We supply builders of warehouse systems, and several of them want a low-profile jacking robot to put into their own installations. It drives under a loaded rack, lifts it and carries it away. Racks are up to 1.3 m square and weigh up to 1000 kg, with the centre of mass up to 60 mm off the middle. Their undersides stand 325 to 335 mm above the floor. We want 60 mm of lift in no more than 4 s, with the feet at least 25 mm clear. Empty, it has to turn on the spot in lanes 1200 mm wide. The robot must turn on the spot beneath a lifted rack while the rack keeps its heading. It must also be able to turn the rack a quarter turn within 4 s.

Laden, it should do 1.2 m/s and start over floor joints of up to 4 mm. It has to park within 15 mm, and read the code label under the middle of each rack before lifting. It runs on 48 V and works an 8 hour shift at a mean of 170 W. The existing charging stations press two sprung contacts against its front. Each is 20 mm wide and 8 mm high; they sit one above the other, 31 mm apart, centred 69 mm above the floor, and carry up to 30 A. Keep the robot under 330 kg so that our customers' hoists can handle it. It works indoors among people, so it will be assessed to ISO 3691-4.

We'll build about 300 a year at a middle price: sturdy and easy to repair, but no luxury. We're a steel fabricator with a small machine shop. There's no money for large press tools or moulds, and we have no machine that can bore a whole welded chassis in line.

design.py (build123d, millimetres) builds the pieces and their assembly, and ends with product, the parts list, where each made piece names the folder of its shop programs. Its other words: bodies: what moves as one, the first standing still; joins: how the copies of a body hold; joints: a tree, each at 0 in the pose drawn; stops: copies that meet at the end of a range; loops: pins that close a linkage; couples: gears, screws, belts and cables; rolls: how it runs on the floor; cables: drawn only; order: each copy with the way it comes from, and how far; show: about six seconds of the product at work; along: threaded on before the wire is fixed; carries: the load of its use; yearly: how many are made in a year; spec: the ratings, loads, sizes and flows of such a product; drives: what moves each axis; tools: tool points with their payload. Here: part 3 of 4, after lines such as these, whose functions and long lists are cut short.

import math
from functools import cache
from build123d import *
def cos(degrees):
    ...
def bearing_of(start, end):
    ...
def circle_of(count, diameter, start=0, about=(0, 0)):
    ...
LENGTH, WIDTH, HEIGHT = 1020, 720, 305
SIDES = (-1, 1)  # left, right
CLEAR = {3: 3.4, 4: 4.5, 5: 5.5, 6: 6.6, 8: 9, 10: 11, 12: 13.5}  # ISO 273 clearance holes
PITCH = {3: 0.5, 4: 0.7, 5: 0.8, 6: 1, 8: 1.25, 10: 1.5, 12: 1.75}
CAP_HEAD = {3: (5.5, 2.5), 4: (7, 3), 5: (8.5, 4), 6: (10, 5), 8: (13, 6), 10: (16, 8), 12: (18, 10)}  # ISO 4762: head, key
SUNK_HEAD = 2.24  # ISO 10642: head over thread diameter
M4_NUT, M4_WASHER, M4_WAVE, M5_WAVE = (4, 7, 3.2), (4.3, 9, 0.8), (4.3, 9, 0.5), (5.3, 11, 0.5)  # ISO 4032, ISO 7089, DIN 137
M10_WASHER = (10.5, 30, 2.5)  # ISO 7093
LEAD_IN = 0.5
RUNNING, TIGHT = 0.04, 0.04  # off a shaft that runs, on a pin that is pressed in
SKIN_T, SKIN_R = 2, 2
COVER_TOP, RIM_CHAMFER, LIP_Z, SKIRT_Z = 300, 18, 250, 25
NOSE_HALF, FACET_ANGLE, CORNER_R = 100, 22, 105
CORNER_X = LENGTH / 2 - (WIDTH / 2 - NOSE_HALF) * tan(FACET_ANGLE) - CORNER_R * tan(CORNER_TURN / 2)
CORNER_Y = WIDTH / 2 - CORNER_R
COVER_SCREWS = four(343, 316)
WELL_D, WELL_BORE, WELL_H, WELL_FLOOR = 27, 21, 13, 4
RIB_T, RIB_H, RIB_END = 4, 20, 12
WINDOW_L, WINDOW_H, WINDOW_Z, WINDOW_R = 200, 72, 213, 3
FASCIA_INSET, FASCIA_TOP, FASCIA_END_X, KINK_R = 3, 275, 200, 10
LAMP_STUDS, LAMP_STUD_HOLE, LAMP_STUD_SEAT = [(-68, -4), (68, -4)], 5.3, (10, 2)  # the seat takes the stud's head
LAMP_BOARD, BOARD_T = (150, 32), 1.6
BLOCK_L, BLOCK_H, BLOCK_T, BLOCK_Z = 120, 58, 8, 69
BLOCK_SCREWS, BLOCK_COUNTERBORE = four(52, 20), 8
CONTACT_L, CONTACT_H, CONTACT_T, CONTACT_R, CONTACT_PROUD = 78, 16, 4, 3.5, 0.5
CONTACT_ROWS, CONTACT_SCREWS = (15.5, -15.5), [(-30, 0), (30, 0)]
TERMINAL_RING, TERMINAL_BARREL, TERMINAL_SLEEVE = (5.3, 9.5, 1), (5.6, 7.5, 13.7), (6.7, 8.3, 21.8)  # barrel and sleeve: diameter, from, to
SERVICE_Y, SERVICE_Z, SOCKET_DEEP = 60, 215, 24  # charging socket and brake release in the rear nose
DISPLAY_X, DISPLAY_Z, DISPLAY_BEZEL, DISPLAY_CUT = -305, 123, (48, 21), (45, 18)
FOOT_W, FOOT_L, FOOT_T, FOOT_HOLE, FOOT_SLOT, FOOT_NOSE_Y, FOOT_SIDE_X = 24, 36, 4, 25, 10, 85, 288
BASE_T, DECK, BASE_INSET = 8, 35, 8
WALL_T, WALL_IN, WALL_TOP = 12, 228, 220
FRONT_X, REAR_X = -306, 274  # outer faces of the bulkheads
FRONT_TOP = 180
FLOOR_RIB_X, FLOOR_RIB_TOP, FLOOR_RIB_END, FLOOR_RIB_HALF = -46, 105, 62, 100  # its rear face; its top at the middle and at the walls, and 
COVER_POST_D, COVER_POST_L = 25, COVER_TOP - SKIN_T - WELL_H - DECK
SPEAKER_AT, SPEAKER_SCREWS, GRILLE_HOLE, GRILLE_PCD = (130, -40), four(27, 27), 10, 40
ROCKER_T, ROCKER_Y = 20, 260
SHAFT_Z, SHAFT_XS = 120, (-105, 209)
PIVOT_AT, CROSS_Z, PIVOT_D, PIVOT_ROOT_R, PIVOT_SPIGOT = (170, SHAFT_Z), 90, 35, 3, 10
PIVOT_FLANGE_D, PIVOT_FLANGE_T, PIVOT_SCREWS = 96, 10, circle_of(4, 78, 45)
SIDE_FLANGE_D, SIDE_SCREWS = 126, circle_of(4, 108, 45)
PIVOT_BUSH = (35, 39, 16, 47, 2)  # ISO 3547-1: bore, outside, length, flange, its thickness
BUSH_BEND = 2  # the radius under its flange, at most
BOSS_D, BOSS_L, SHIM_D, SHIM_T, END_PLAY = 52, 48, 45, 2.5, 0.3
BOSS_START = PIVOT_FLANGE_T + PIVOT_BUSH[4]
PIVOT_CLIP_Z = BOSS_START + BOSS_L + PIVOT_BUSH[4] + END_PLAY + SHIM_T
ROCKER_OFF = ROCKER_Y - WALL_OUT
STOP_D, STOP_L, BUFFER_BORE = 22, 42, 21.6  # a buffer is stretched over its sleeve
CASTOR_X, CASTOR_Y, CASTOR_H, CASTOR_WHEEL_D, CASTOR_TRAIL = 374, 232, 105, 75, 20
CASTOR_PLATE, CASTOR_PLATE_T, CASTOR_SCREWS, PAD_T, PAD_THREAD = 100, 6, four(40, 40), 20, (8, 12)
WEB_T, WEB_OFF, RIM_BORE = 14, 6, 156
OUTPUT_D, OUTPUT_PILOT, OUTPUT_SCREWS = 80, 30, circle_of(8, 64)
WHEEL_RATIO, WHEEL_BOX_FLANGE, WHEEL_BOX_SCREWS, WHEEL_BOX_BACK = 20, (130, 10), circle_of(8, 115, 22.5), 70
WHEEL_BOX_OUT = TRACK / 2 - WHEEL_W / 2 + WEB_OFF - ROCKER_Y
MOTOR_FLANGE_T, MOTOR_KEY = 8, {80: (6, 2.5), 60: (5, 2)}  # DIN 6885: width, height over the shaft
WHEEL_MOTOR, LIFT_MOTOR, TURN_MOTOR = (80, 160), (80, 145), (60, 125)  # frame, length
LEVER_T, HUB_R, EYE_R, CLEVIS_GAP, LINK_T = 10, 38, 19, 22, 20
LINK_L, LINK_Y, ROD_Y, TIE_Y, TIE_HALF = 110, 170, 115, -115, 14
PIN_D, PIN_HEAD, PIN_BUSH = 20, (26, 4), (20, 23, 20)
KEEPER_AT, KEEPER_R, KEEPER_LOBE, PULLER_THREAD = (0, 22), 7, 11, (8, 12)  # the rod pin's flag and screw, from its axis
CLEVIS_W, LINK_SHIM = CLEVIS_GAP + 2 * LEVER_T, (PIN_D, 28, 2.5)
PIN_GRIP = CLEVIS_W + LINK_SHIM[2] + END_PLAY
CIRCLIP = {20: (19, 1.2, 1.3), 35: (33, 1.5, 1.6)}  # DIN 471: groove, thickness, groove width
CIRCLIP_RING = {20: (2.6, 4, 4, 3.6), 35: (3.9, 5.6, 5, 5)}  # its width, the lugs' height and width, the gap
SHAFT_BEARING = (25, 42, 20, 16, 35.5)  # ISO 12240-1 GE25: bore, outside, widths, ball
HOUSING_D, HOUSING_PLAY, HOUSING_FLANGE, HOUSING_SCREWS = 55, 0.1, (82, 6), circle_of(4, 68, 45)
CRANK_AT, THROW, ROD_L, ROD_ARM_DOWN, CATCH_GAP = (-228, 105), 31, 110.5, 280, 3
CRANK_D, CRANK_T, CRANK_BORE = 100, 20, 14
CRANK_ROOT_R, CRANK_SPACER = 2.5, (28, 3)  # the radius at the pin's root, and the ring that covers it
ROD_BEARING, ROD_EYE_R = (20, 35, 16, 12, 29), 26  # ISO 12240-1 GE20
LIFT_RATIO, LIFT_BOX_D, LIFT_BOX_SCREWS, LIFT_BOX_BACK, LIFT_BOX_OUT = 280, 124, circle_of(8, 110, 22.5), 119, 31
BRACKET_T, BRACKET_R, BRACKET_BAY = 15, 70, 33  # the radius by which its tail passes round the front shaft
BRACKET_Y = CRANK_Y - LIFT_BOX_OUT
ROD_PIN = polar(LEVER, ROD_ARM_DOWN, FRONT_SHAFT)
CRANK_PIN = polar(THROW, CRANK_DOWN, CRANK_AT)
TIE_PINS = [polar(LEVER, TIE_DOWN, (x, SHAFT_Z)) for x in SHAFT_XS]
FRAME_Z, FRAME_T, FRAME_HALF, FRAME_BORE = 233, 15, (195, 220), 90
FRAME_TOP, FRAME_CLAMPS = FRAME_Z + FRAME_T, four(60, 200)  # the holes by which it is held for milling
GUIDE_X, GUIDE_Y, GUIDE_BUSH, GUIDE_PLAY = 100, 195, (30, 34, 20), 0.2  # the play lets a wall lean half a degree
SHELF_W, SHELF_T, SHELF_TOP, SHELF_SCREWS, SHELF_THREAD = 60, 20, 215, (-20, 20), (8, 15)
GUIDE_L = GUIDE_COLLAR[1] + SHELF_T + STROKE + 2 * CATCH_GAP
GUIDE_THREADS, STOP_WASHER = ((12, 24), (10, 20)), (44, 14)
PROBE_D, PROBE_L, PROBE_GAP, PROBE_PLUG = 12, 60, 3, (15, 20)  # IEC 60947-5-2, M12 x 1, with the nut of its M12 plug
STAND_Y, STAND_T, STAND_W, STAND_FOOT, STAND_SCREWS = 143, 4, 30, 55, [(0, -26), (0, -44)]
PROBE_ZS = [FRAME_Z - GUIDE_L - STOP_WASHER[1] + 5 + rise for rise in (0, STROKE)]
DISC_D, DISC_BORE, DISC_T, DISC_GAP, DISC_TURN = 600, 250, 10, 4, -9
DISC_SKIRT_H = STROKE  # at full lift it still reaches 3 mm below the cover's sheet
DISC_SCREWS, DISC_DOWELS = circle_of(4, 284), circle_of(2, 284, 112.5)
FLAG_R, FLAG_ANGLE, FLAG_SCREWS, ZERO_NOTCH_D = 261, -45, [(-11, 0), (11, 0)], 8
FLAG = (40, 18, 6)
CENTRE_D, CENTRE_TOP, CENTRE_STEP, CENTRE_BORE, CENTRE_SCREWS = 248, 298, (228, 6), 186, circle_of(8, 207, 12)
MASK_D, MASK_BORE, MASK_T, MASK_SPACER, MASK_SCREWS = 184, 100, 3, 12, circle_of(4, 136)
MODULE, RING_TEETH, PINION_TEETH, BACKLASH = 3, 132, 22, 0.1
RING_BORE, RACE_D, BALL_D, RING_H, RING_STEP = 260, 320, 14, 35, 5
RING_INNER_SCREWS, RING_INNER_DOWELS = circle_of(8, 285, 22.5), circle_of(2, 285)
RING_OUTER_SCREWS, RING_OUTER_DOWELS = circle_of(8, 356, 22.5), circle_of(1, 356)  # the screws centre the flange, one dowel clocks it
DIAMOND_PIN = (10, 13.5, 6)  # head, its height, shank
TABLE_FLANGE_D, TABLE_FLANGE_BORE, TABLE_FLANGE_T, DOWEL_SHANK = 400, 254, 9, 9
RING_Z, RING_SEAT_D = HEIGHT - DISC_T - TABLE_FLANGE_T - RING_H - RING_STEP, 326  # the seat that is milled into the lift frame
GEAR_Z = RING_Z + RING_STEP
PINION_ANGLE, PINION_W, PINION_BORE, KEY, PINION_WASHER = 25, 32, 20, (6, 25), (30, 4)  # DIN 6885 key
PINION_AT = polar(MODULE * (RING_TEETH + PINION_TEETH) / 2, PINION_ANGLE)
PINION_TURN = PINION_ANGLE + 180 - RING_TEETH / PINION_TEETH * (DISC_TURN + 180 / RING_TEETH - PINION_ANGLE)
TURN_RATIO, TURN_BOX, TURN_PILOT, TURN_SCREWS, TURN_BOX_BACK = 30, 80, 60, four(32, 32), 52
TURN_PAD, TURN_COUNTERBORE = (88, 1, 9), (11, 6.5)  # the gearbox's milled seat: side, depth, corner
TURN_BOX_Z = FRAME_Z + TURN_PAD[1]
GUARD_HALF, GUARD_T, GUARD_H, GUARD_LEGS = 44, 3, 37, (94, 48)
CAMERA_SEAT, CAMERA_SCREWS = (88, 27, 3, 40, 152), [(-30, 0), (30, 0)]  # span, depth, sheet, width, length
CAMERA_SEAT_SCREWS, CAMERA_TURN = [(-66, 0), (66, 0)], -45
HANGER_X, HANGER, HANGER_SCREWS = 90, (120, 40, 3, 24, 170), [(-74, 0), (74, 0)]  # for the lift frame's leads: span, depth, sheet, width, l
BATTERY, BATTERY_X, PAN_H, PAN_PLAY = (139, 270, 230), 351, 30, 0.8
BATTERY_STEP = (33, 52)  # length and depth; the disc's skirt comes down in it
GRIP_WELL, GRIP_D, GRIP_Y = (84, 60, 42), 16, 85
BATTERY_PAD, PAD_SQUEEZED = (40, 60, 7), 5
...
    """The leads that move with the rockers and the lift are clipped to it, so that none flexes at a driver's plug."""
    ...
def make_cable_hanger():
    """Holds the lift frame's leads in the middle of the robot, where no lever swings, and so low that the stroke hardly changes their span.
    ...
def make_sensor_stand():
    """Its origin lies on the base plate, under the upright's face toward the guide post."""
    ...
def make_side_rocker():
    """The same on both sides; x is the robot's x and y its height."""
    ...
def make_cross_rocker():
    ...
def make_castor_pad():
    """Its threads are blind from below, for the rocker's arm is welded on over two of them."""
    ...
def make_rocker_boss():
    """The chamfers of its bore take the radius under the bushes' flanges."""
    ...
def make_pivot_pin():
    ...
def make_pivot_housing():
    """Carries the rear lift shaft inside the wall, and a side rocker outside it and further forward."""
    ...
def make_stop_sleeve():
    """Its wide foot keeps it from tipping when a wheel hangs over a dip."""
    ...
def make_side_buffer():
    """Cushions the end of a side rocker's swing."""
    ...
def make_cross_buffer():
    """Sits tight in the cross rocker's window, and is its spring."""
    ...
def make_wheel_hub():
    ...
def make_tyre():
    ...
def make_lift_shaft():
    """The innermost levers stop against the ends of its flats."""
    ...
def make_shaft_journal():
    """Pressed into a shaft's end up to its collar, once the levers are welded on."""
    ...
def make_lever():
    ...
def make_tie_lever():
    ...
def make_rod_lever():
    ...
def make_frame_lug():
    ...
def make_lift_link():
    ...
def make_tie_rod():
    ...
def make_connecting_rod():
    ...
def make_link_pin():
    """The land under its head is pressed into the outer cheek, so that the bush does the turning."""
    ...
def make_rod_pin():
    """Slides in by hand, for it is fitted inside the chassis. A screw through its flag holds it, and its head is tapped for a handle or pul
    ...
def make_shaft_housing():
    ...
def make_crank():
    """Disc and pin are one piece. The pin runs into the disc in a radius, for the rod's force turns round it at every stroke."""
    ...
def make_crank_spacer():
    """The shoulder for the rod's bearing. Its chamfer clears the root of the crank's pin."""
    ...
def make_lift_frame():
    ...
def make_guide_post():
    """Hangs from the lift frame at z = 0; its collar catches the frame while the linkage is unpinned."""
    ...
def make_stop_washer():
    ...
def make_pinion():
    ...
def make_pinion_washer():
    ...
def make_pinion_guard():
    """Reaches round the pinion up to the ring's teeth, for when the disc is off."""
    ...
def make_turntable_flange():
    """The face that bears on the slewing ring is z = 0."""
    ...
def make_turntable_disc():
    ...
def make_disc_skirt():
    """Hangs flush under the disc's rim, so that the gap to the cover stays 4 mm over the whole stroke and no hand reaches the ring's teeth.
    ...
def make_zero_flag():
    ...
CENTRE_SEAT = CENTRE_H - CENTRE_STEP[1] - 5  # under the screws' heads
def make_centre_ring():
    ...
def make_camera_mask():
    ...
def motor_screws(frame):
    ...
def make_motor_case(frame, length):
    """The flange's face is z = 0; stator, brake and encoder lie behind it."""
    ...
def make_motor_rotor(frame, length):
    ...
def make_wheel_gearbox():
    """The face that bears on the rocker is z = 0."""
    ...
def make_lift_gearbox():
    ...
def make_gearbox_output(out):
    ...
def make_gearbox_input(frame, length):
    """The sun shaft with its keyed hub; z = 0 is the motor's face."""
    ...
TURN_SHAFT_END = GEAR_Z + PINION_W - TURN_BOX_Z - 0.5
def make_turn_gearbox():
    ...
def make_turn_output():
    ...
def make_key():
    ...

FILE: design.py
def make_slewing_inner():
    with BuildPart() as ring:
        round_bar(RACE_D - 0.1, 0, RING_H)
        with Locations((0, 0, (RING_H + RING_STEP) / 2)):
            Torus(RACE_D / 2, BALL_D / 2)
        drill(RING_BORE, 0, RING_H)
        drill(CLEAR[8], 0, RING_H, RING_INNER_SCREWS)
        drill(15, RING_H - 9, RING_H, RING_INNER_SCREWS)
        drill(10, 0, 14, RING_INNER_DOWELS)
    return ring.part


def make_slewing_outer():
    with BuildPart() as ring:
        extrude(gear_outline(RING_TEETH), RING_H, dir=UP)
        drill(RACE_D + 0.1, 0, RING_H)
        with Locations((0, 0, (RING_H - RING_STEP) / 2)):
            Torus(RACE_D / 2, BALL_D / 2 + 0.1, mode=Mode.SUBTRACT)
        drill(8, RING_H - 20, RING_H, RING_OUTER_SCREWS)
        drill(10, RING_H - 14, RING_H, RING_OUTER_DOWELS)
    return ring.part


def make_castor_plate():
    with BuildPart() as plate:
        slab(CASTOR_PLATE, CASTOR_PLATE, -CASTOR_PLATE_T, 0, 10)
        round_bar(80, -16, -CASTOR_PLATE_T)
        drill(CLEAR[8], -CASTOR_PLATE_T, 0, CASTOR_SCREWS)
        drill(30.1, -16, 0)
        drill(42.1, -6, 0)
    return plate.part


CASTOR_AXLE = (CASTOR_TRAIL, CASTOR_WHEEL_D / 2 - CASTOR_H)


def make_castor_fork():
    with BuildPart() as fork:
        round_bar(80, -25, -16.02)
        round_bar(30, -17, -1)
        round_bar(42, -5.9, -1)
        extrude(Plane.XZ * arm((0, -44), 22, CASTOR_AXLE, 16), 5, both=True)
        with Locations(upright(CASTOR_AXLE, 0, 0)):
            Cylinder(7.55, 10, mode=Mode.SUBTRACT)
    return fork.part


def make_castor_wheels():
    with BuildPart() as wheels:
        for way in SIDES:
            round_bar(CASTOR_WHEEL_D, 5.2 * way, 28 * way)
        fillet(wheels.edges().filter_by(GeomType.CIRCLE), 3)
        round_bar(15, -28, 28)
    return wheels.part


@cache
def make_bush(bore, d, length):
    """Wrapped from strip, with the oversize by which it holds."""
    return make_spacer(bore, d + TIGHT, length)


def make_pivot_bush():
    """Its flange is bent from the same strip, and lies under z = 0."""
    bore, d, length, flange_d, t = PIVOT_BUSH
    r = (d + TIGHT) / 2
    with BuildPart() as bush:
        turn((bore / 2, -t, BUSH_BEND + t), (flange_d / 2, -t), (flange_d / 2, 0), (r, 0, BUSH_BEND - TIGHT), (r, length - t), (bore / 2, length - t))
    return bush.part


@cache
def make_spacer(bore, d, length):
    with BuildPart() as spacer:
        round_bar(d, 0, length)
        drill(bore, 0, length)
    return spacer.part


def make_spherical_outer(size):
    _, d, _, width, ball = size
    with BuildPart() as ring:
        Cylinder(d / 2, width)
        Sphere(ball / 2 + 0.03, mode=Mode.SUBTRACT)
    return ring.part


def make_spherical_inner(size):
    bore, _, width, _, ball = size
    with BuildPart() as ring:
        Sphere(ball / 2)
        Cylinder(ball, width, mode=Mode.INTERSECT)
        drill(bore, -width, width)
    return ring.part


@cache
def make_circlip(d):
    (groove, t, _), (width, lug, lug_w, gap) = CIRCLIP[d], CIRCLIP_RING[d]
    inner, across = groove / 2, (gap + lug_w) / 2
    with BuildPart() as clip:
        with BuildSketch() as flat:
            with Locations((0, 0.2 * width)):
                Circle(inner + 0.8 * width)
            with Locations(*[(side * across, -0.6 * inner) for side in SIDES]):
                Rectangle(lug_w, inner + lug, align=(Align.CENTER, Align.MAX))
            Circle(inner + lug, mode=Mode.INTERSECT)
            Circle(inner, mode=Mode.SUBTRACT)
            Rectangle(gap, inner + 2 * lug, align=(Align.CENTER, Align.MAX), mode=Mode.SUBTRACT)
            fillet(flat.vertices(), 0.15 * width)
            with Locations(*[(side * across, -math.sqrt((inner + lug - 2) ** 2 - across**2)) for side in SIDES]):
                Circle(1, mode=Mode.SUBTRACT)  # for the pliers
        extrude(amount=t)
    return clip.part


def make_box(unit):
    with BuildPart() as box:
        slab(*unit["plate"][:2], 0, unit["plate"][2], 3)
        if "can" in unit:
            round_bar(unit["can"][0], 0, unit["can"][1])
        else:
            slab(*unit["case"][:2], 0, unit["case"][2], 3)
        plugs(unit["plugs"])
        drill(CLEAR[unit["screw"]], 0, unit["plate"][2], unit["holes"])
    return box.part


def make_battery():
    with BuildPart() as battery:
        step, lid_x = BATTERY[2] - BATTERY_STEP[1], BATTERY_STEP[0] / 2
        slab(*BATTERY[:2], 0, step, 10)
        slab(BATTERY[0] - BATTERY_STEP[0], BATTERY[1], step, BATTERY[2], 10, (lid_x, 0))
        fillet(battery.edges().group_by(Axis.Z)[0] + battery.edges().group_by(Axis.Z)[-1], 4)
        length, width, depth = GRIP_WELL
        for side in SIDES:  # two bar handles, sunk in the lid
            slab(length, width, BATTERY[2] - depth, BATTERY[2], 10, (lid_x, side * GRIP_Y), Mode.SUBTRACT)
            with Locations(Plane((lid_x, side * GRIP_Y, BATTERY[2] - GRIP_D / 2 - 1), z_dir=PX)):
                Cylinder(GRIP_D / 2, length + 2)
        plugs(BATTERY_PLUGS)
    return battery.part


def make_battery_pad():
    """At its free thickness, hanging from z = 0."""
    with BuildPart() as pad:
        slab(*BATTERY_PAD[:2], -BATTERY_PAD[2], 0)
    return pad.part


def make_scanner():
    """It looks along x; the spine behind the window stands in its blind sector."""
    low, high = SCANNER_WINDOW
    with BuildPart() as scanner:
        slab(76, 76, 0, 42, 14)
        turn((0, 42), (37, 42), (37, low - 1), (25, low), (31, high), (33, high), (33, 88), (30, 91), (0, 91))  # collar, window and cap
        slab(18, 40, 42, 86, 4, (-29, 0))
        plugs(SCANNER_PLUGS)
        drill(4, 0, 9, SCANNER_SCREWS)
    return scanner.part


def make_camera():
    with BuildPart() as camera:
        slab(72, 44, 0, 26, 5)
        round_bar(36, 26, 48)
        round_bar(80, 34, 44)  # ring light
        drill(26, 46, 48)
        plugs(CAMERA_PLUGS)
        drill(4, 0, 9, CAMERA_SCREWS)
    return camera.part


def make_speaker():
    with BuildPart() as speaker:
        slab(66, 66, 0, 2, 6)
        turn((0, 2), (31, 2), (19, 18), (22, 18), (22, 33), (0, 33))
        with Locations((0, 0, 6)):
            Cone(28, 12, 12, mode=Mode.SUBTRACT)
        plugs(SPEAKER_PLUGS)
        drill(CLEAR[4], 0, 2, SPEAKER_SCREWS)
    return speaker.part


def make_antenna():
    with BuildPart() as antenna:
        turn((0, -WALL_T), (5, -WALL_T), (5, 0), (9, 0), (9, 14), (6, 20), (4.5, 98), (3, 100), (0, 100))
    return antenna.part


def make_probe():
    with BuildPart() as probe:
        round_bar(PROBE_D, -PROBE_L, 0)
        round_bar(PROBE_PLUG[0], -PROBE_L - PROBE_PLUG[1], -PROBE_L)
    return probe.part


def make_display():
    with BuildPart() as display:
        slab(*DISPLAY_BEZEL, 0, 1.5, 1)
        slab(DISPLAY_CUT[0] - 0.4, DISPLAY_CUT[1] - 0.4, -18, 0, 1)
        for side in SIDES:  # snap barbs
            edge = side * DISPLAY_CUT[0] / 2
            extrude(outline((edge - side, -SKIN_T - 0.1), (edge + side * 0.6, -SKIN_T - 0.1), (edge - side, -10), on=Plane.XZ), 4, both=True)
        plugs(DISPLAY_PLUGS)
    return display.part


def make_switch_collar(height):
    """The panel's front is z = 0."""
    with BuildPart() as collar:
        round_bar(29.5, 0, height)
        fillet(collar.edges().group_by(Axis.Z)[-1], 1.2)
        round_bar(22, -13, 0)
        drill(20.1, -4, height)
    return collar.part


def make_switch_nut():
    with BuildPart() as nut:
        round_bar(29, -SKIN_T - 6, -SKIN_T)
        drill(3, -SKIN_T - 6, -SKIN_T, circle_of(12, 29))
        drill(22, -SKIN_T - 6, -SKIN_T)
    return nut.part


def make_switch_contacts():
    with BuildPart() as contacts:
        slab(29.5, 29.5, -19, -13, 2)
        slab(20, SWITCH_BLOCK_L, -SWITCH_DEEP, -19)
    return contacts.part


def make_stop_head():
    with BuildPart() as head:
        turn((0, 2), (10, 2), (10, 15), (15, 15), (15, 24), (20, 25), (20, 36, 7), (0, 38))
    return head.part


def make_selector_handle():
    with BuildPart() as handle:
        round_bar(20, -3.9, 11)
        slab(6, 26, 9.5, 24, 2.9)
    return handle.part


def make_button_cap(height):
    with BuildPart() as cap:
        round_bar(20, 0, height)
    return cap.part


def make_charging_socket():
    """The panel's front is z = 0. Its two contacts lie deep in their sleeves."""
    with BuildPart() as socket:
        round_bar(29.5, 0, FASCIA_INSET)
        round_bar(22, -13, 0)
        round_bar(20, -SOCKET_DEEP, -13)
        drill(17, -8, FASCIA_INSET)
        drill(3.2, -18, -8, circle_of(2, 8))
        slab(3, 3, -8, FASCIA_INSET, at=(0, 8))  # key
    return socket.part


# ---------------------------------------------------------------- fasteners

def hex_socket(across, top, depth):
    with BuildSketch(Plane.XY.offset(top)) as socket:
        RegularPolygon(across / 2, 6, major_radius=False)
    extrude(socket.sketch, -depth, mode=Mode.SUBTRACT)


@cache
def make_cap_screw(d, length):
    head, key = CAP_HEAD[d]
    with BuildPart() as screw:
        turn((0, -length), (0.42 * d, -length), (d / 2, 0.08 * d - length), (d / 2, 0), (head / 2, 0), (head / 2, 0.9 * d), (head / 2 - 0.1 * d, d), (0, d))
        hex_socket(key, d, 0.55 * d)
    return screw.part


@cache
def make_sunk_screw(d, length):
    head_r = SUNK_HEAD * d / 2
    with BuildPart() as screw:
        turn((0, -length), (0.4 * d, -length), (d / 2, 0.1 * d - length), (d / 2, d / 2 - head_r), (head_r, 0), (0, 0))
        hex_socket({4: 2.5, 5: 3, 6: 4, 8: 5, 10: 6}[d], 0, 0.44 * d)
    return screw.part


def make_button_screw(d, length):
    head_r, height = 0.875 * d, 0.55 * d
    with BuildPart() as screw:
        turn((0, -length), (0.4 * d, -length), (d / 2, 0.1 * d - length), (d / 2, 0), (head_r, 0), (head_r, 0.3 * height, 0.2 * d), (0.42 * d, height), (0, height))
        hex_socket(2 * d / 3, height, 0.35 * d)
    return screw.part


@cache
def make_nut(d, across, height):
    with BuildPart() as nut:
        with BuildSketch():
            RegularPolygon(across / 2, 6, major_radius=False)
            Circle(d / 2, mode=Mode.SUBTRACT)
        extrude(amount=height)
    return nut.part


def make_lock_nut():
    with BuildPart() as nut:
        add(make_nut(*M4_NUT))
        turn((2, 3.2), (3.3, 3.2), (3.3, 4.5), (2.8, 5), (2, 5))  # collar with its nylon ring
    return nut.part


def make_clinch_nut():
    with BuildPart() as nut:
        turn((2, -0.9), (2.7, -0.9), (2.7, 0), (3.95, 0), (3.95, 2), (2, 2))
    return nut.part


def terminal_tube(d, start, end, bore):
    with BuildSketch(Plane.YZ.offset(start)) as section:
        with Locations((0, TERMINAL_BARREL[0] / 2)):
            Circle(d / 2)
            Circle(bore / 2, mode=Mode.SUBTRACT)
    extrude(section.sketch, end - start)


def make_ring_terminal():
    hole, d, t = TERMINAL_RING
    with BuildPart() as terminal:
        round_bar(d, 0, t)
        slab(8, 4.8, 0, t, at=(4, 0))
        drill(hole, 0, t)
        terminal_tube(*TERMINAL_BARREL, TERMINAL_BARREL[0] - 2 * t)
    return terminal.part


def make_terminal_sleeve():
    with BuildPart() as sleeve:
        terminal_tube(*TERMINAL_SLEEVE, TERMINAL_BARREL[0] + 0.06)
    return sleeve.part


def make_cable_tie():
    """On its mount, with the cable along x; the loop is drawn for the thickest lead"""
    (side, t), (bore, band, width) = MOUNT_PAD, MOUNT_LOOP
    with BuildPart() as tie:
        slab(side, side, 0, t)
        with Locations(Plane((0, 0, MOUNT_AXIS), z_dir=PX)):
            Cylinder(bore / 2 + band, width)
            Cylinder(bore / 2, side, mode=Mode.SUBTRACT)
    return tie.part


def make_clip_band(d):
    """Closed; the lead runs along y."""
    (width, t), screw = CLIP_BAND, CLIP_SIZES[d][0]
    r, knee_r, end, upper = d / 2 + CLIP_LINER[1] + t / 2, CLIP_BEND + t / 2, screw + width / 2, CLIP_LEGS - t / 2
    fall = math.degrees(math.asin((r + t / 2 - upper - knee_r) / (r + knee_r)))
    knee = (r + knee_r) * cos(fall)
    with BuildPart() as band:
        with BuildLine(Plane.XZ) as path:
            Line((end, t / 2), (0, t / 2))
            CenterArc((0, r + t / 2), r, -90, -270 - fall)
            CenterArc((knee, upper + knee_r), knee_r, 180 - fall, 90 + fall)
            Line((knee, upper), (end, upper))
        with BuildSketch(Plane((end, 0, t / 2), x_dir=PY, z_dir=MX)):
            Rectangle(width, t)
        sweep(path=path.line)
        drill(CLIP_HOLE, 0, CLIP_LEGS, [(screw, 0)])
        fillet(band.edges().filter_by(Axis.Z).group_by(Axis.X)[-1], 0.4 * width)
    return band.part


def make_clip_liner(d):
    """A rubber channel that grips the band's edges; the screw presses its lips flat on the face below."""
    (width, t), (wide, thick, lip), (_, run, arc) = CLIP_BAND, CLIP_LINER, CLIP_SIZES[d]
    with BuildPart() as liner:
        with BuildSketch(Plane.YZ) as channel:
            with Locations((0, (t + thick - lip) / 2)):
                Rectangle(wide, t + thick + lip)
            with Locations((0, t / 2)):
                Rectangle(width + 0.1, t + 0.1, mode=Mode.SUBTRACT)
            Rectangle(width - 4, 2 * lip, mode=Mode.SUBTRACT)
        extrude(amount=run)
        revolve(channel.sketch, Axis((0, 0, d / 2 + thick + t), PY), arc)
        split(bisect_by=Plane.XY)
    return liner.part

def make_weld_stud():
    with BuildPart() as stud:
        round_bar(9, 0, 1.5)
        round_bar(4, 0, 20)
    return stud.part


def make_dowel(d, length):
    with BuildPart() as dowel:
        round_bar(d, 0, length)
        chamfer(dowel.edges().filter_by(GeomType.CIRCLE), d / 10)
    return dowel.part


def make_diamond_pin():
    """Its head bears along y only, so that the distance from the round dowel may stray."""
    d, height, shank_d = DIAMOND_PIN
    r, shank = d / 2 - RUNNING, (shank_d + TIGHT) / 2
    with BuildPart() as pin:
        turn((0, 0), (shank - LEAD_IN, 0), (shank, 1), (shank, DOWEL_SHANK), (r, DOWEL_SHANK), (r, DOWEL_SHANK + height - 1), (r - 1, DOWEL_SHANK + height), (0, DOWEL_SHANK + height))
        for side in SIDES:
            relief = [(side * x * d, y * d) for x, y in ((0.1, -0.55), (0.6, -0.55), (0.6, 0.55), (0.1, 0.55), (0.38, 0))]
            extrude(outline(*relief, on=Plane.XY.offset(DOWEL_SHANK)), height, mode=Mode.SUBTRACT)
    return pin.part


def put(piece, places):
    return [place * piece for place in places]


def fixings(unit, *places):
    return [screw for place in places for screw in over(place, unit["holes"], unit["plate"][2])]


def each(places, points, z=0, side=over):
    return [spot for place in places for spot in side(place, points, z)]


def levers(name):
    return [upright((x, SHAFT_Z), y, LEVER_T, angle) for x, y, angle in LEVERS[name]]


if __name__ == "__main__":
    motors = [*WHEEL_MOTORS, LIFT_MOTOR_AT]
    assembly = Compound(children=[
        Pos(0, 0, DECK - BASE_T) * make_base_plate(),  # Base plate-1
        *put(make_side_wall(), [upright((0, 0), side * (WALL_IN + WALL_T / 2), WALL_T) for side in SIDES]),  # Side wall
        facing((FRONT_X + WALL_T, 0, 0), MX) * make_front_bulkhead(),  # Front bulkhead-1
        facing((REAR_X, 0, 0), MX) * make_rear_bulkhead(),  # Rear bulkhead-1
        facing((FLOOR_RIB_X, 0, 0), MX) * make_floor_rib(),  # Floor rib-1
        upright(CRANK_AT, BRACKET_Y + BRACKET_T / 2, BRACKET_T) * make_gearbox_bracket(),  # Gearbox bracket-1
        *put(make_guide_shelf(), [Pos(*at, SHELF_TOP - SHELF_T) * spin for at, spin in zip(GUIDES, ENDS[::-1])]),  # Guide shelf
        *put(make_cap_screw(8, 25), [on_wall(side, at) for side in SIDES for at in SHELF_HOLES]),  # Shelf screw
        Pos(BATTERY_X, 0, DECK) * make_battery_pan(),  # Battery pan-1
        *put(make_bush(*GUIDE_BUSH), over(HERE, GUIDES, SHELF_TOP - SHELF_T)),  # Guide bush
        *put(make_cover_post(), over(HERE, COVER_SCREWS, DECK)),  # Cover post
        *put(make_sunk_screw(10, 25), under(HERE, COVER_SCREWS, DECK - BASE_T)),  # Cover post screw

        *put(make_pivot_housing(), [housing * spin for housing, spin in zip(HOUSINGS[2:], ENDS[::-1])]),  # Pivot housing
        PIVOTS[2] * make_pivot_pin(),  # Pivot pin-1
        *put(make_cap_screw(8, 20), each(HOUSINGS[2:], SIDE_SCREWS, PIVOT_FLANGE_T) + over(PIVOTS[2], PIVOT_SCREWS, PIVOT_FLANGE_T)),  # Pivot screw
        *put(make_stop_sleeve(), STOPS),  # Stop sleeve
        *put(make_side_buffer(), STOPS[:2]),  # Side buffer
        *put(make_cross_buffer(), STOPS[2:]),  # Cross buffer
        *put(make_spacer(*M10_WASHER), each(STOPS, [(0, 0)], STOP_L)),  # Buffer washer
        *put(make_cap_screw(10, 55), each(STOPS, [(0, 0)], STOP_L + M10_WASHER[2])),  # Stop sleeve screw
        *put(make_side_rocker(), [upright((0, 0), side * (ROCKER_Y + ROCKER_T / 2), ROCKER_T) for side in SIDES]),  # Side rocker
        facing((FRONT_X - ROCKER_OFF, 0, 0), MX) * make_cross_rocker(),  # Cross rocker-1
        *put(make_rocker_boss(), each(PIVOTS, [(0, 0)], BOSS_START)),  # Rocker boss
        *put(make_pivot_bush(), [pivot * end for pivot in PIVOTS for end in (Pos(0, 0, BOSS_START), Pos(0, 0, BOSS_START + BOSS_L) * FLIP)]),  # Pivot bush
        *put(make_spacer(PIVOT_D, SHIM_D, SHIM_T), each(PIVOTS, [(0, 0)], PIVOT_CLIP_Z - SHIM_T)),  # Pivot shim
        *put(make_circlip(PIVOT_D), each(PIVOTS, [(0, 0)], PIVOT_CLIP_Z)),  # Pivot circlip
        *put(make_castor_pad(), PADS),  # Castor pad
        *put(make_castor_plate(), CASTORS),  # Castor plate
        *put(make_castor_fork(), CASTORS),  # Castor fork
        *put(make_castor_wheels(), [castor * upright(CASTOR_AXLE, 0, 0) for castor in CASTORS]),  # Castor wheels
        *put(make_cap_screw(8, 16), each(CASTORS, CASTOR_SCREWS, -CASTOR_PLATE_T, under)),  # Castor screw, thread lock

        *put(make_wheel_gearbox(), WHEEL_BOXES),  # Wheel gearbox
        *put(make_gearbox_output(WHEEL_BOX_OUT), WHEEL_BOXES),  # Wheel gearbox output
        *put(make_gearbox_input(80, WHEEL_BOX_BACK - 12.1), WHEEL_MOTORS),  # Wheel gearbox input
        *put(make_cap_screw(6, 25), each(WHEEL_BOXES, WHEEL_BOX_SCREWS, -WHEEL_BOX_FLANGE[1], under)),  # Wheel gearbox screw
        *put(make_motor_case(*WHEEL_MOTOR), WHEEL_MOTORS),  # Wheel motor
        *put(make_motor_rotor(*WHEEL_MOTOR), WHEEL_MOTORS),  # Wheel motor rotor
        *put(make_cap_screw(6, 16), each(motors, motor_screws(80), -MOTOR_FLANGE_T, under)),  # Motor screw
        *put(make_wheel_hub(), WHEELS),  # Wheel hub
        *put(make_tyre(), WHEELS),  # Tyre
        *put(make_cap_screw(8, 25), each(WHEELS, OUTPUT_SCREWS, WEB_OFF + WEB_T)),  # Wheel screw

        LIFT_BOX * make_lift_gearbox(),  # Lift gearbox-1
        LIFT_BOX * CRANK_SPIN * make_gearbox_output(LIFT_BOX_OUT),  # Lift gearbox output-1
        LIFT_MOTOR_AT * make_gearbox_input(80, LIFT_BOX_BACK - 12.1),  # Lift gearbox input-1
        *put(make_cap_screw(8, 30), over(LIFT_BOX, LIFT_BOX_SCREWS, BRACKET_T)),  # Lift gearbox screw
        LIFT_MOTOR_AT * make_motor_case(*LIFT_MOTOR),  # Lift motor-1
        LIFT_MOTOR_AT * make_motor_rotor(*LIFT_MOTOR),  # Lift motor rotor-1
        CRANK * make_crank(),  # Crank-1
        *put(make_cap_screw(8, 25), over(CRANK, OUTPUT_SCREWS[1:], CRANK_T - 9)),  # Crank screw
        CRANK * Pos(THROW, 0, CRANK_T) * make_crank_spacer(),  # Crank spacer-1
        upright(CRANK_PIN, ROD_Y, 0) * make_spherical_inner(ROD_BEARING),  # Rod bearing inner-1
        upright(CRANK_PIN, ROD_Y, 0) * make_spherical_outer(ROD_BEARING),  # Rod bearing outer-1
        CRANK * Pos(THROW, 0, CRANK_T + CRANK_SPACER[1] + ROD_BEARING[2] + END_PLAY) * make_circlip(PIN_D),  # Crank circlip-1
        upright(CRANK_PIN, ROD_Y, LINK_T, bearing_of(CRANK_PIN, ROD_PIN)) * make_connecting_rod(),  # Connecting rod-1
        *put(make_lift_shaft(), SHAFTS),  # Lift shaft
        *put(make_shaft_journal(), JOURNALS),  # Shaft journal
        *put(make_lever(), levers("Lever")),  # Lever
        *put(make_tie_lever(), levers("Tie lever")),  # Tie lever
        *put(make_rod_lever(), levers("Rod lever")),  # Rod lever
        ROD_PIN_AT * make_rod_pin(),  # Rod pin-1
        ROD_PIN_AT * Pos(*KEEPER_AT, -PIN_HEAD[1]) * FLIP * make_cap_screw(6, 12),  # Keeper screw, thread lock-1
        *put(make_shaft_housing(), HOUSINGS[:2]),  # Shaft housing
        *put(make_spherical_outer(SHAFT_BEARING), SHAFT_BEARINGS),  # Shaft bearing outer
        *put(make_spherical_inner(SHAFT_BEARING), SHAFT_BEARINGS),  # Shaft bearing inner
        *put(make_sunk_screw(5, 16), each(HOUSINGS[:2], HOUSING_SCREWS, HOUSING_FLANGE[1])),  # Housing screw
        *put(make_lift_link(), [upright(at, y, LINK_T, 90) for at, y in LOWER_EYES]),  # Lift link
        upright(TIE_PINS[0], TIE_Y, LINK_T) * make_tie_rod(),  # Tie rod-1
        *put(make_bush(*PIN_BUSH), [upright(at, y, LINK_T) for at, y in EYES]),  # Link bush
        *put(make_link_pin(), PINS),  # Link pin
        *put(make_spacer(*LINK_SHIM), each(PINS, [(0, 0)], CLEVIS_W)),  # Link shim
        *put(make_circlip(PIN_D), each(PINS, [(0, 0)], PIN_GRIP)),  # Link circlip
        Pos(0, 0, FRAME_Z) * make_lift_frame(),  # Lift frame-1
        *put(make_frame_lug(), [upright(at, y + cheek, LEVER_T) for at, y in UPPER_EYES for cheek in CHEEKS]),  # Frame lug
        Location(Plane((PINION_AT[0] + GUARD_HALF, PINION_AT[1], FRAME_TOP + GUARD_H / 2), x_dir=UP, z_dir=MX)) * make_pinion_guard(),  # Pinion guard-1
        *put(make_guide_post(), over(HERE, GUIDES, FRAME_Z)),  # Guide post
        *put(make_cap_screw(12, 35), over(HERE, GUIDES, FRAME_TOP)),  # Guide post screw
        *put(make_stop_washer(), under(HERE, GUIDES, FRAME_Z - GUIDE_L)),  # Stop washer
        *put(make_cap_screw(10, 30), under(HERE, GUIDES, FRAME_Z - GUIDE_L - STOP_WASHER[1])),  # Stop washer screw
        STAND * make_sensor_stand(),  # Sensor stand-1
        *put(make_cap_screw(5, 12), over(STAND, STAND_SCREWS, STAND_T)),  # Stand screw
        *put(make_probe(), PROBES),  # Proximity switch
        *put(make_nut(PROBE_D, 18, 6), [*[facing((GUIDE_X, STAND_Y, z), PY) for z in PROBE_ZS], Pos(-FLAG_R, 0, FRAME_TOP)]),  # Proximity switch nut

        TURN_BOX_AT * make_turn_gearbox(),  # Turn gearbox-1
        TURN_BOX_AT * Rot(0, 0, PINION_TURN) * make_turn_output(),  # Turn gearbox output-1
        TURN_MOTOR_AT * make_gearbox_input(60, TURN_BOX_BACK - 14.5),  # Turn gearbox input-1
        *put(make_cap_screw(6, 20), over(TURN_BOX_AT, TURN_SCREWS, FRAME_TOP - TURN_COUNTERBORE[1] - TURN_BOX_Z)),  # Turn gearbox screw
        TURN_MOTOR_AT * make_motor_case(*TURN_MOTOR),  # Turn motor-1
        TURN_MOTOR_AT * make_motor_rotor(*TURN_MOTOR),  # Turn motor rotor-1
        *put(make_cap_screw(5, 16), under(TURN_MOTOR_AT, motor_screws(60), -MOTOR_FLANGE_T)),  # Turn motor screw
        PINION * make_pinion(),  # Pinion-1
        PINION * Location(Plane((PINION_BORE / 2 - 3.5, 0, PINION_W / 2), x_dir=UP, z_dir=PX)) * make_key(),  # Pinion key-1
        PINION * Pos(0, 0, PINION_W) * make_pinion_washer(),  # Pinion washer-1
        PINION * Pos(0, 0, PINION_W + PINION_WASHER[1]) * make_cap_screw(6, 16),  # Pinion screw, thread lock-1
        Pos(0, 0, RING_Z) * make_slewing_inner(),  # Slewing ring inner-1
        TABLE * Pos(0, 0, GEAR_Z) * make_slewing_outer(),  # Slewing ring gear-1
        *put(make_cap_screw(8, 40), over(HERE, RING_INNER_SCREWS, RING_Z + RING_H - 9)),  # Slewing ring screw
        *put(make_dowel(10, 20), RING_DOWELS[::2]),  # Ring dowel
        RING_DOWELS[1] * make_diamond_pin(),  # Diamond pin-1
        TABLE * Pos(0, 0, GEAR_Z + RING_H) * make_turntable_flange(),  # Turntable flange-1
        *put(make_sunk_screw(8, 25), over(TABLE, RING_OUTER_SCREWS, HEIGHT - DISC_T)),  # Flange screw
        *put(make_dowel(6, 16), over(TABLE, DISC_DOWELS, GEAR_Z + RING_H)),  # Disc dowel
        TABLE * Pos(0, 0, HEIGHT - DISC_T) * make_turntable_disc(),  # Turntable disc-1
        TABLE * Pos(0, 0, HEIGHT - DISC_T - DISC_SKIRT_H) * make_disc_skirt(),  # Disc skirt-1
        *put(make_sunk_screw(8, 20), over(TABLE, DISC_SCREWS, HEIGHT)),  # Disc screw
        TABLE * FLAG_AT * Pos(0, 0, HEIGHT - DISC_T) * FLIP * make_zero_flag(),  # Zero flag-1
        *put(make_sunk_screw(5, 12), under(TABLE * FLAG_AT, FLAG_SCREWS, HEIGHT - DISC_T - FLAG[2])),  # Flag screw
        Pos(0, 0, RING_Z) * make_centre_ring(),  # Centre ring-1
        *put(make_cap_screw(5, 50), over(HERE, CENTRE_SCREWS, RING_Z + CENTRE_SEAT)),  # Centre ring screw
        *put(make_spacer(5.3, 10, MASK_SPACER), over(HERE, MASK_SCREWS, RING_Z)),  # Mask spacer
        Pos(0, 0, RING_Z + MASK_SPACER) * make_camera_mask(),  # Camera mask-1
        *put(make_cap_screw(5, 25), over(HERE, MASK_SCREWS, RING_Z + MASK_SPACER + MASK_T)),  # Mask screw
        CAMERA_SEAT_AT * make_camera_bracket(),  # Camera bracket-1
        *put(make_cap_screw(5, 12), over(CAMERA_SEAT_AT, CAMERA_SEAT_SCREWS, CAMERA_SEAT[2])),  # Camera bracket screw, thread lock
        CAMERA * make_camera(),  # Camera-1
        *put(make_cap_screw(4, 10), under(CAMERA, CAMERA_SCREWS, -CAMERA_SEAT[2])),  # Camera screw, thread lock

        *put(make_tray_post(), over(HERE, TRAY_POSTS, DECK)),  # Tray post
        *put(make_sunk_screw(6, 16), under(HERE, TRAY_POSTS, DECK - BASE_T) + over(HERE, TRAY_POSTS, TRAY_TOP)),  # Tray post screw
        Pos(0, 0, FRONT_TOP) * make_driver_tray(),  # Driver tray-1
        *put(make_cap_screw(6, 16), over(HERE, TRAY_SCREWS, TRAY_TOP)),  # Tray screw
        *put(make_box(DRIVER), DRIVERS.values()),  # Servo driver
        POWER_BOX_ON * make_box(POWER_BOX),  # Distribution box-1
        *put(make_cap_screw(4, 10), fixings(DRIVER, *DRIVERS.values()) + fixings(POWER_BOX, POWER_BOX_ON)),  # Driver screw
        *put(make_spacer(3.2, 6, IO_SPACER), over(IO_ON, IO_SCREWS, -IO_SPACER)),  # Board spacer
        IO_ON * make_io_board(),  # IO board-1
        *put(make_cap_screw(3, 16), over(IO_ON, IO_SCREWS, BOARD_T)),  # Board screw
        *put(make_box(CONTACTOR), CONTACTORS),  # Contactor
        SAFETY_ON * make_box(SAFETY),  # Safety controller-1
        CHOPPER_ON * make_box(CHOPPER),  # Brake chopper-1
        DIODE_ON * make_box(DIODE),  # Blocking diode-1
        CONTROLLER_ON * make_box(CONTROLLER),  # Navigation controller-1
        CONVERTER_ON * make_box(CONVERTER),  # Converter-1
        FUSE_ON * make_box(FUSE),  # Main fuse-1
        RADIO_ON * make_box(RADIO),  # Radio-1
        *put(make_cap_screw(5, 12), fixings(CONTACTOR, *CONTACTORS) + fixings(SAFETY, SAFETY_ON) + fixings(CHOPPER, CHOPPER_ON) + fixings(DIODE, DIODE_ON)),  # Deck screw
        *put(make_cap_screw(5, 12), fixings(CONTROLLER, CONTROLLER_ON) + fixings(CONVERTER, CONVERTER_ON) + fixings(FUSE, FUSE_ON, RADIO_ON)),  # Wall screw
        *put(make_antenna(), ANTENNAS),  # Antenna
        SPEAKER_ON * make_speaker(),  # Speaker-1
        *put(make_cap_screw(4, 10), over(SPEAKER_ON, SPEAKER_SCREWS, 2)),  # Speaker screw
        *put(make_scanner_bracket(), SCANNER_SEATS),  # Scanner bracket
        *put(make_scanner(), SCANNERS),  # Laser scanner
        *put(make_cap_screw(4, 10), each(SCANNERS, SCANNER_SCREWS, -SCANNER_SEAT[2], under)),  # Scanner screw
        *put(make_cap_screw(6, 12), each(SCANNER_SEATS, SCANNER_SEAT_SCREWS, SCANNER_SEAT[2])),  # Scanner bracket screw
        BATTERY_ON * make_battery(),  # Battery-1
        Pos(REAR_X - WALL_T / 2, 0, WALL_TOP) * make_battery_strap(),  # Battery strap-1
        Pos(BATTERY_X + BATTERY_STEP[0] / 2, 0, STRAP_Z) * make_battery_pad(),  # Battery pad-1
        *put(make_cap_screw(6, 12), [Pos(REAR_X - WALL_T / 2, y, WALL_TOP + STRAP_T) for y in STRAP_SCREWS]),  # Strap screw
        *put(make_cable_channel(), CHANNELS),  # Cable channel
        *put(make_cap_screw(4, 10), each(CHANNELS, CHANNEL_HOLES, SKIN_T)),  # Channel screw
        BRIDGE_AT * make_cable_bridge(),  # Cable bridge-1
        *put(make_cap_screw(4, 10), under(BRIDGE_AT, BRIDGE_HOLES)),  # Bridge screw
        *put(make_cable_tie(), [place for _, place in MOUNTS]),  # Cable tie
        HANGER_AT * make_cable_hanger(),  # Cable hanger-1
        *put(make_cap_screw(5, 12), over(HANGER_AT, HANGER_SCREWS, HANGER[2])),  # Hanger screw
        *put(make_clip_band(5), SMALL_CLIPS),  # Small P-clip
        *put(make_clip_liner(5), SMALL_CLIPS),  # Small P-clip liner
        *put(make_clip_band(9), LARGE_CLIPS),  # Large P-clip
        *put(make_clip_liner(9), LARGE_CLIPS),  # Large P-clip liner
        *put(make_button_screw(5, 6), clip_screws()),  # Clip screw

        make_front_fascia(),  # Front fascia-1
        ENDS[1] * make_rear_fascia(),  # Rear fascia-1
        *put(make_fascia_foot(), FEET),  # Fascia foot
        *put(make_cap_screw(6, 12), each(FEET, [(FOOT_HOLE, 0)], FOOT_T)),  # Fascia screw
        *put(make_switch_dish(), DISHES),  # Switch dish
        *put(make_slot_liner(), LINERS),  # Slot liner
        *put(make_weld_stud(), each(LAMPS, LAMP_STUDS, -SKIN_T, under)),  # Lamp stud
        *put(make_left_lens(), LAMPS[::2]),  # Left lens
        *put(make_right_lens(), LAMPS[1::2]),  # Right lens
        *put(make_lamp_board(), LAMP_BOARDS),  # Lamp board
        *put(make_spacer(*M4_WASHER), each(LAMP_BOARDS, LAMP_STUDS, 0, under)),  # Lamp washer
        *put(make_lock_nut(), each(LAMP_BOARDS, LAMP_STUDS, -M4_WASHER[2], under)),  # Lamp nut
        *put(make_clinch_nut(), under(BLOCK, BLOCK_SCREWS, -SKIN_T)),  # Clinch nut
        BLOCK * make_charging_block(),  # Charging block-1
        *put(make_cap_screw(4, 10), over(BLOCK, BLOCK_SCREWS, BLOCK_T / 2)),  # Block screw, thread lock
        *put(make_charging_contact(), CONTACTS),  # Charging contact
        *put(make_contact_post(), CONTACT_POSTS),  # Contact post
        *put(make_sunk_screw(4, 16), each(CONTACTS, CONTACT_SCREWS, CONTACT_T)),  # Contact screw

        *put(make_spacer(*M4_WAVE), each(CONTACTS, CONTACT_SCREWS, CONTACT_T - BLOCK_T - CONTACT_PROUD, under)),  # Contact spring washer
        *put(make_lock_nut(), each(CONTACTS, CONTACT_SCREWS, CONTACT_T - BLOCK_T - CONTACT_PROUD - M4_WAVE[2], under)),  # Contact nut
        *put(make_ring_terminal(), TERMINALS),  # Ring terminal
        *put(make_terminal_sleeve(), TERMINALS),  # Ring terminal sleeve
        *put(make_spacer(*M5_WAVE), each(TERMINALS, [(0, 0)], TERMINAL_RING[2])),  # Terminal spring washer
        *put(make_button_screw(5, 8), each(TERMINALS, [(0, 0)], TERMINAL_RING[2] + M5_WAVE[2])),  # Terminal screw
        CHARGE_SOCKET * make_charging_socket(),  # Charging socket-1
        CHARGE_SOCKET * make_switch_nut(),  # Charging socket nut-1
        DISPLAY * make_display(),  # Charge display-1
        *put(make_switch_collar(8), (FRONT_STOP, REAR_STOP)),  # Emergency stop collar
        *put(make_stop_head(), (FRONT_STOP, REAR_STOP)),  # Emergency stop button
        *put(make_switch_nut(), (FRONT_STOP, REAR_STOP)),  # Emergency stop nut
        *put(make_switch_contacts(), (FRONT_STOP, REAR_STOP)),  # Emergency stop contacts
        SELECTOR * make_switch_collar(9),  # Selector bezel-1
        SELECTOR * make_selector_handle(),  # Selector handle-1
        SELECTOR * make_switch_nut(),  # Selector nut-1
        SELECTOR * make_switch_contacts(),  # Selector contacts-1
        RESET * make_switch_collar(9),  # Reset bezel-1
        RESET * make_button_cap(9),  # Reset button-1
        RESET * make_switch_nut(),  # Reset nut-1
        RESET * make_switch_contacts(),  # Reset contacts-1
        RELEASE * make_switch_collar(FASCIA_INSET),  # Brake release bezel-1
        RELEASE * make_button_cap(2.5),  # Brake release button-1
        RELEASE * make_switch_nut(),  # Brake release nut-1
        RELEASE * make_switch_contacts(),  # Brake release contacts-1
        make_top_cover(),  # Top cover-1
        *put(make_cover_corner(), [end * Pos(CORNER_X, side * CORNER_Y, COVER_TOP) * Rot(0, 0, FACET_ANGLE if side > 0 else -90) for end in ENDS for side in SIDES]),  # Cover corner
        *put(make_screw_well(), over(HERE, COVER_SCREWS, DECK + COVER_POST_L)),  # Screw well
        *put(make_cover_rib(), [facing((x - RIB_T / 2, 0, COVER_TOP - SKIN_T), PX) for x, _ in COVER_SCREWS[::2]]),  # Cover rib
        *put(make_side_window(), [facing((0, side * WIDTH / 2, WINDOW_Z), (0, side, 0)) for side in SIDES]),  # Side window
        *put(make_cap_screw(10, 20), over(HERE, COVER_SCREWS, DECK + COVER_POST_L + WELL_FLOOR)),  # Cover screw
    ])


# ---------------------------------------------------------------- product

def copies(name, *numbers):
    return [f"{name}-{k}" for k in numbers]


def lot(name, size, index=0):
    """The copies of one set, where the sets have so many each."""
    return copies(name, *range(index * size + 1, (index + 1) * size + 1))


def made(material, finish, *names):
    return {name: {"folder": name.lower().replace(" ", "_"), "material": material, "finish": finish} for name in names}


def bought(name, material, finish, grams, threads=()):
    return {"bought": name, "material": material, "finish": finish, "grams": grams, **({"threads": list(threads)} if threads else {})}


def standard(name, *pieces, **more):
    return {piece: {"bought": name, **more} for piece in pieces}


def tapped(d, z0, z1, at=((0, 0),), place=HERE, pitch=None, male=False):
    return [{"male": male, "d": d, "pitch": pitch or PITCH[d], "from": list((place * Pos(x, y, z0)).position), "to": list((place * Pos(x, y, z1)).position)} for x, y in at]


def switch(name, title, collar, finish):
    return {f"{title} {collar}": bought(name, "zinc", finish, 30, tapped(22, -13, -0.5, pitch=1.5, male=True)),
            f"{title} nut": bought(name, "PA6", "grey plastic", 4, tapped(22, -SKIN_T, -SKIN_T - 6, pitch=1.5)),
            f"{title} contacts": bought(name, "PA6", "grey plastic", 28)}


ORANGE, BLACK, GREY, ZINC = "#e8501e paint", "#141517 paint", "dark grey paint", "zinc steel"
S235, S355, DC01, C45, ALLOY = "mild steel S235", "structural steel S355", "steel DC01", "steel C45", "alloy steel 42CrMo4"
WHEEL_SERVO = "servo motor 48 V 1000 W, 3000 rpm, 3.2 N m, flange 80, with encoder and spring brake 4 N m"
LIFT_SERVO = "servo motor 48 V 750 W, 3000 rpm, 2.4 N m, flange 80, with absolute encoder and spring brake 4 N m"
TURN_SERVO = "servo motor 48 V 400 W, 3000 rpm, 1.27 N m, flange 60, with encoder and spring brake 1.5 N m"
WHEEL_REDUCER = f"planetary gearbox {WHEEL_RATIO}:1, sealed flange output on taper roller bearings, 160 N m, 8 kN radial"
LIFT_REDUCER = f"high-torque planetary gearbox {LIFT_RATIO}:1, sealed flange output on taper roller bearings, 550 N m, peak 830, 16 kN radial"
TURN_REDUCER = f"right-angle planetary gearbox {TURN_RATIO}:1, keyed shaft 20, 90 N m"
SLEWING_RING = f"sealed four-point ball slewing bearing {RING_BORE} x 402 x 40, outer gear module {MODULE}, {RING_TEETH} teeth, static 280 kN"
CASTOR = "heavy twin-wheel swivel castor 75, polyurethane on a nylon core, plate 100 x 100, 400 kg"
ROD_JOINT = "maintenance-free spherical plain bearing GE20, 20 x 35 x 16"
SHAFT_JOINT = "maintenance-free spherical plain bearing GE25, 25 x 42 x 20"
STOP_BUTTON = "emergency stop mushroom switch for a 22 mm hole, latching, two NC contacts, 24 V"
SELECTOR_SWITCH = "on-off rotary switch with metal bezel for a 22 mm hole, one NO and one NC contact, 48 V 3 A"
RESET_BUTTON = "industrial push button 22 mm, flush, momentary, 1 NO"
RELEASE_BUTTON = "flat push button 22 mm, short travel, momentary, 1 NO and 1 positively opening NC, 48 V 3 A"
SOCKET = "keyed, touch-proof charging socket for a 22 mm hole, two poles, 60 V 15 A"
RING_TERMINAL = "crimp ring terminal M5, yellow, 4-6 mm2"
SMALL_CLIP, LARGE_CLIP = (f"P-clip {d} mm, band 12 wide, rubber-lined steel, M5" for d in CLIP_SIZES)
LINED = "mild steel strip with sintered bronze and PTFE lining"

PIECES = {
    **made(S355, GREY, "Base plate", "Side wall", "Front bulkhead", "Rear bulkhead", "Floor rib", "Gearbox bracket", "Side rocker", "Cross rocker", "Rocker boss",
           "Castor pad", "Lift frame", "Frame lug"),
    **made(S355, "blackened steel", "Guide shelf", "Lift shaft", "Lever", "Tie lever", "Rod lever", "Lift link", "Tie rod", "Connecting rod"),
    **made(S355, ZINC, "Turntable flange"),
    **made(S355, "#1c1f22 paint", "Turntable disc"),
    **made(DC01, "#1c1f22 paint", "Disc skirt"),
    **made(DC01, GREY, "Battery pan", "Pinion guard"),
    **made(DC01, ZINC, "Battery strap", "Camera bracket", "Cable channel", "Cable bridge", "Cable hanger"),
    **made(S235, ZINC, "Sensor stand", "Zero flag"),
    **made(S235, "blackened steel", "Cover post", "Tray post"),
    **made(C45, "blackened steel", "Stop sleeve", "Shaft housing", "Guide post", "Stop washer", "Pinion washer", "Crank spacer", "Wheel hub"),
    **made(ALLOY, "blackened steel", "Pivot housing", "Pivot pin", "Link pin", "Rod pin", "Crank", "Shaft journal"),
    **made("case-hardening steel 16MnCr5", "steel", "Pinion"),
    **made("rubber", "#2c5f94 rubber", "Tyre"),  # cast polyurethane of 93 Shore A
    **made("rubber", "amber rubber", "Side buffer", "Cross buffer"),  # polyurethane spring tube of 92 Shore A
    **made("aluminium 6061-T6", "aluminium", "Centre ring"),
    **made("aluminium 5052-H32", "aluminium", "Driver tray"),
    **made("aluminium 5052-H32", "black anodised aluminium", "Camera mask", "Scanner bracket"),
    **made(DC01, ORANGE, "Top cover", "Cover corner"),
    **made(S235, ORANGE, "Screw well"),
    **made(S355, ORANGE, "Cover rib"),
    **made(DC01, BLACK, "Front fascia", "Rear fascia", "Switch dish", "Slot liner"),
    **made(S235, BLACK, "Fascia foot"),
    **made("acrylic", "#23272b plastic", "Side window"),
    **made("acrylic", "#22e85c plastic", "Left lens", "Right lens"),
    **made("acetal (POM)", "#26282b plastic", "Charging block"),
    **made("copper", "copper", "Charging contact", "Contact post"),
    **made("FR4", "white plastic", "Lamp board"),
    **made("FR4", "green plastic", "IO board"),

    "Wheel motor": bought(WHEEL_SERVO, "aluminium", "black paint", 3000),
    "Wheel motor rotor": bought(WHEEL_SERVO, "steel", "steel", 900),
    "Lift motor": bought(LIFT_SERVO, "aluminium", "black paint", 2600),
    "Lift motor rotor": bought(LIFT_SERVO, "steel", "steel", 800),
    "Turn motor": bought(TURN_SERVO, "aluminium", "black paint", 1400),
    "Turn motor rotor": bought(TURN_SERVO, "steel", "steel", 400),
    "Wheel gearbox": bought(WHEEL_REDUCER, "steel", "steel", 2900, tapped(6, 0, 12, motor_screws(80), Pos(0, 0, -WHEEL_BOX_BACK))),
    "Wheel gearbox input": bought(WHEEL_REDUCER, "steel", "steel", 300),
    "Wheel gearbox output": bought(WHEEL_REDUCER, "steel", "steel", 1400, tapped(8, WHEEL_BOX_OUT, WHEEL_BOX_OUT - 16, OUTPUT_SCREWS)),
    "Lift gearbox": bought(LIFT_REDUCER, "steel", "steel", 7400, tapped(6, 0, 12, motor_screws(80), Pos(0, 0, -LIFT_BOX_BACK)) + tapped(8, 0, -18, LIFT_BOX_SCREWS)),
    "Lift gearbox input": bought(LIFT_REDUCER, "steel", "steel", 600),
    "Lift gearbox output": bought(LIFT_REDUCER, "steel", "steel", 1400, tapped(8, LIFT_BOX_OUT, LIFT_BOX_OUT - 16, OUTPUT_SCREWS)),
    "Turn gearbox": bought(TURN_REDUCER, "aluminium", "aluminium", 2400, tapped(5, 0, 12, motor_screws(60), TURN_INPUT) + tapped(6, 0, -16, TURN_SCREWS)),
    "Turn gearbox input": bought(TURN_REDUCER, "steel", "steel", 120),
    "Turn gearbox output": bought(TURN_REDUCER, "steel", "steel", 600, tapped(6, TURN_SHAFT_END, TURN_SHAFT_END - 16)),
    "Slewing ring inner": bought(SLEWING_RING, "steel", "steel", 7200),
    "Slewing ring gear": bought(SLEWING_RING, "steel", "steel", 10300, tapped(8, RING_H, RING_H - 20, RING_OUTER_SCREWS)),
    "Castor plate": bought(CASTOR, "steel", ZINC, 650),
    "Castor fork": bought(CASTOR, "steel", ZINC, 600),
    "Castor wheels": bought(CASTOR, "PA6", "#2c5f94 plastic", 700),
    "Rod bearing inner": bought(ROD_JOINT, "steel", "steel", 30),
    "Rod bearing outer": bought(ROD_JOINT, "steel", "steel", 35),
    "Shaft bearing inner": bought(SHAFT_JOINT, "steel", "steel", 60),
    "Shaft bearing outer": bought(SHAFT_JOINT, "steel", "steel", 55),
    "Guide bush": bought("wrapped composite bush 30 x 34 x 20", LINED, "tin-plated steel", 30),
    "Link bush": bought("wrapped composite bush 20 x 23 x 20", LINED, "tin-plated steel", 15),
    "Pivot bush": bought("wrapped flanged plain bearing 35 x 39 x 16", LINED, "tin-plated steel", 36),
    "Pivot shim": bought("supporting ring S 35 x 45 x 2.5, steel, DIN 988", "steel", "steel", 12),
    "Link shim": bought("shim rings 20 x 28, steel, DIN 988, a pack of 2.5 (0.2 to 4, to suit)", "steel", "steel", 6),
    "Buffer washer": bought("large washer ISO7093 M10, 30 x 2.5, zinc steel", "steel", ZINC, 12),
    "Pivot circlip": bought("shaft circlip DIN 471 35 x 1.5, groove 33 x 1.6", "spring steel", "blackened spring steel", 4),
    **{name: bought("shaft circlip DIN 471 20 x 1.2, groove 19 x 1.3", "spring steel", "blackened spring steel", 1.3) for name in ("Link circlip", "Crank circlip")},
    "Pinion key": bought("parallel key DIN6885 A 6 x 6 x 25, steel C45", C45, "steel", 7),
    "Diamond pin": bought("shouldered diamond locating pin, head 10, press-fit shank 6, hardened steel", "steel", "steel", 10),
    "Mask spacer": bought("aluminium round spacer M5 x 12, plain, outside 10", "aluminium", "aluminium", 2),
    "Board spacer": bought("aluminium round spacer M3 x 10, plain, outside 6", "aluminium", "aluminium", 0.6),
    "Ring terminal": bought(RING_TERMINAL, "copper, tinned", "tin", 1.5),
    "Ring terminal sleeve": bought(RING_TERMINAL, "PVC", "yellow plastic", 0.2),
    "Battery pad": bought("self-adhesive EPDM foam pad 60 x 40 x 7", "foam", "black rubber", 2.5),
    "Cable tie": bought("self-adhesive mount 19 x 19 with its nylon tie", "PA6", "white plastic", 1.2),
    "Small P-clip": bought(SMALL_CLIP, ZINC, ZINC, 4.2),
    "Small P-clip liner": {**bought(SMALL_CLIP, "rubber", "black rubber", 0.6), "flexible": True},
    "Large P-clip": bought(LARGE_CLIP, ZINC, ZINC, 5.2),
    "Large P-clip liner": {**bought(LARGE_CLIP, "rubber", "black rubber", 1), "flexible": True},
    "Lamp stud": bought("projection weld screw M4 x 20, head 9, steel 4.8", S235, "steel", 2.5, tapped(4, 2, 20, male=True)),

    "Battery": bought("lithium iron phosphate battery 48 V 30 Ah, with BMS protection, thermistors and two handles", "steel", "#30455c paint", 16000),
    "Servo driver": bought("servo driver 48 V, 30 A, 80 A peak, CAN, encoder input and output, two-channel STO and safe brake output, release input", "aluminium", "black anodised aluminium", 380),
    "Distribution box": bought("power distribution box 48 V 100 A, with precharge and a fuse in each of its nine branches", "PA6", "dark grey plastic", 320),
    "Contactor": bought("DC contactor 100 A, coil 24 V, with mirror contact", "PA6", "black plastic", 200),
    "Blocking diode": bought("ideal diode module 100 V 50 A, 2 W at 30 A", "aluminium", "black anodised aluminium", 90),
    "Main fuse": bought("fuse 80 A 58 V in a covered holder", "PA6", "red plastic", 110),
    "Converter": bought("DC-DC converter 48 V to 24 V 8 A, with remote on input", "aluminium", "aluminium", 380),
    "Brake chopper": bought("shunt regulator 58 V with its resistor of 1.5 ohm, 2.2 kW for a second", "aluminium", "aluminium", 450),
    "Navigation controller": bought("navigation controller 24 V 20 W for laser mapping, with two Ethernet scanner ports, inertial unit and audio amplifier", "aluminium", "black anodised aluminium", 1100),
    "Safety controller": bought("safety controller 24 V, PL d, two-channel inputs, speed monitor for two encoders, timed STO and three monitored contactor outputs", "PC", "yellow plastic", 320),
    "Radio": bought("Wi-Fi client 24 V, two antenna ports", "aluminium", "grey paint", 140),
    "Antenna": bought("Wi-Fi stud antenna, M10", "ABS", "black plastic", 30, tapped(10, 0, -WALL_T, male=True)),
    "Laser scanner": bought("safety laser scanner 24 V 5 W, fields adjustable to 190 degrees, scan data on Ethernet", "aluminium", "#3a3d40 paint", 550, tapped(4, 0, 9, SCANNER_SCREWS)),
    "Camera": bought("code-reading camera with ring light, 24 V 4 W", "aluminium", "black anodised aluminium", 240, tapped(4, 0, 9, CAMERA_SCREWS)),
    "Speaker": bought("voice prompt loudspeaker with plug, 8 ohm, 5 W", "steel", "black paint", 130),
    "Proximity switch": bought("inductive proximity switch M12 x 1, 4 mm, PNP 24 V", "brass", "nickel", 25, tapped(PROBE_D, 0, -PROBE_L, pitch=1, male=True)),
    "Charge display": bought("snap-in LED battery gauge 48 x 21, 24 V", "ABS", "#8c1410 plastic", 18),
    **switch(STOP_BUTTON, "Emergency stop", "collar", "black plastic"),
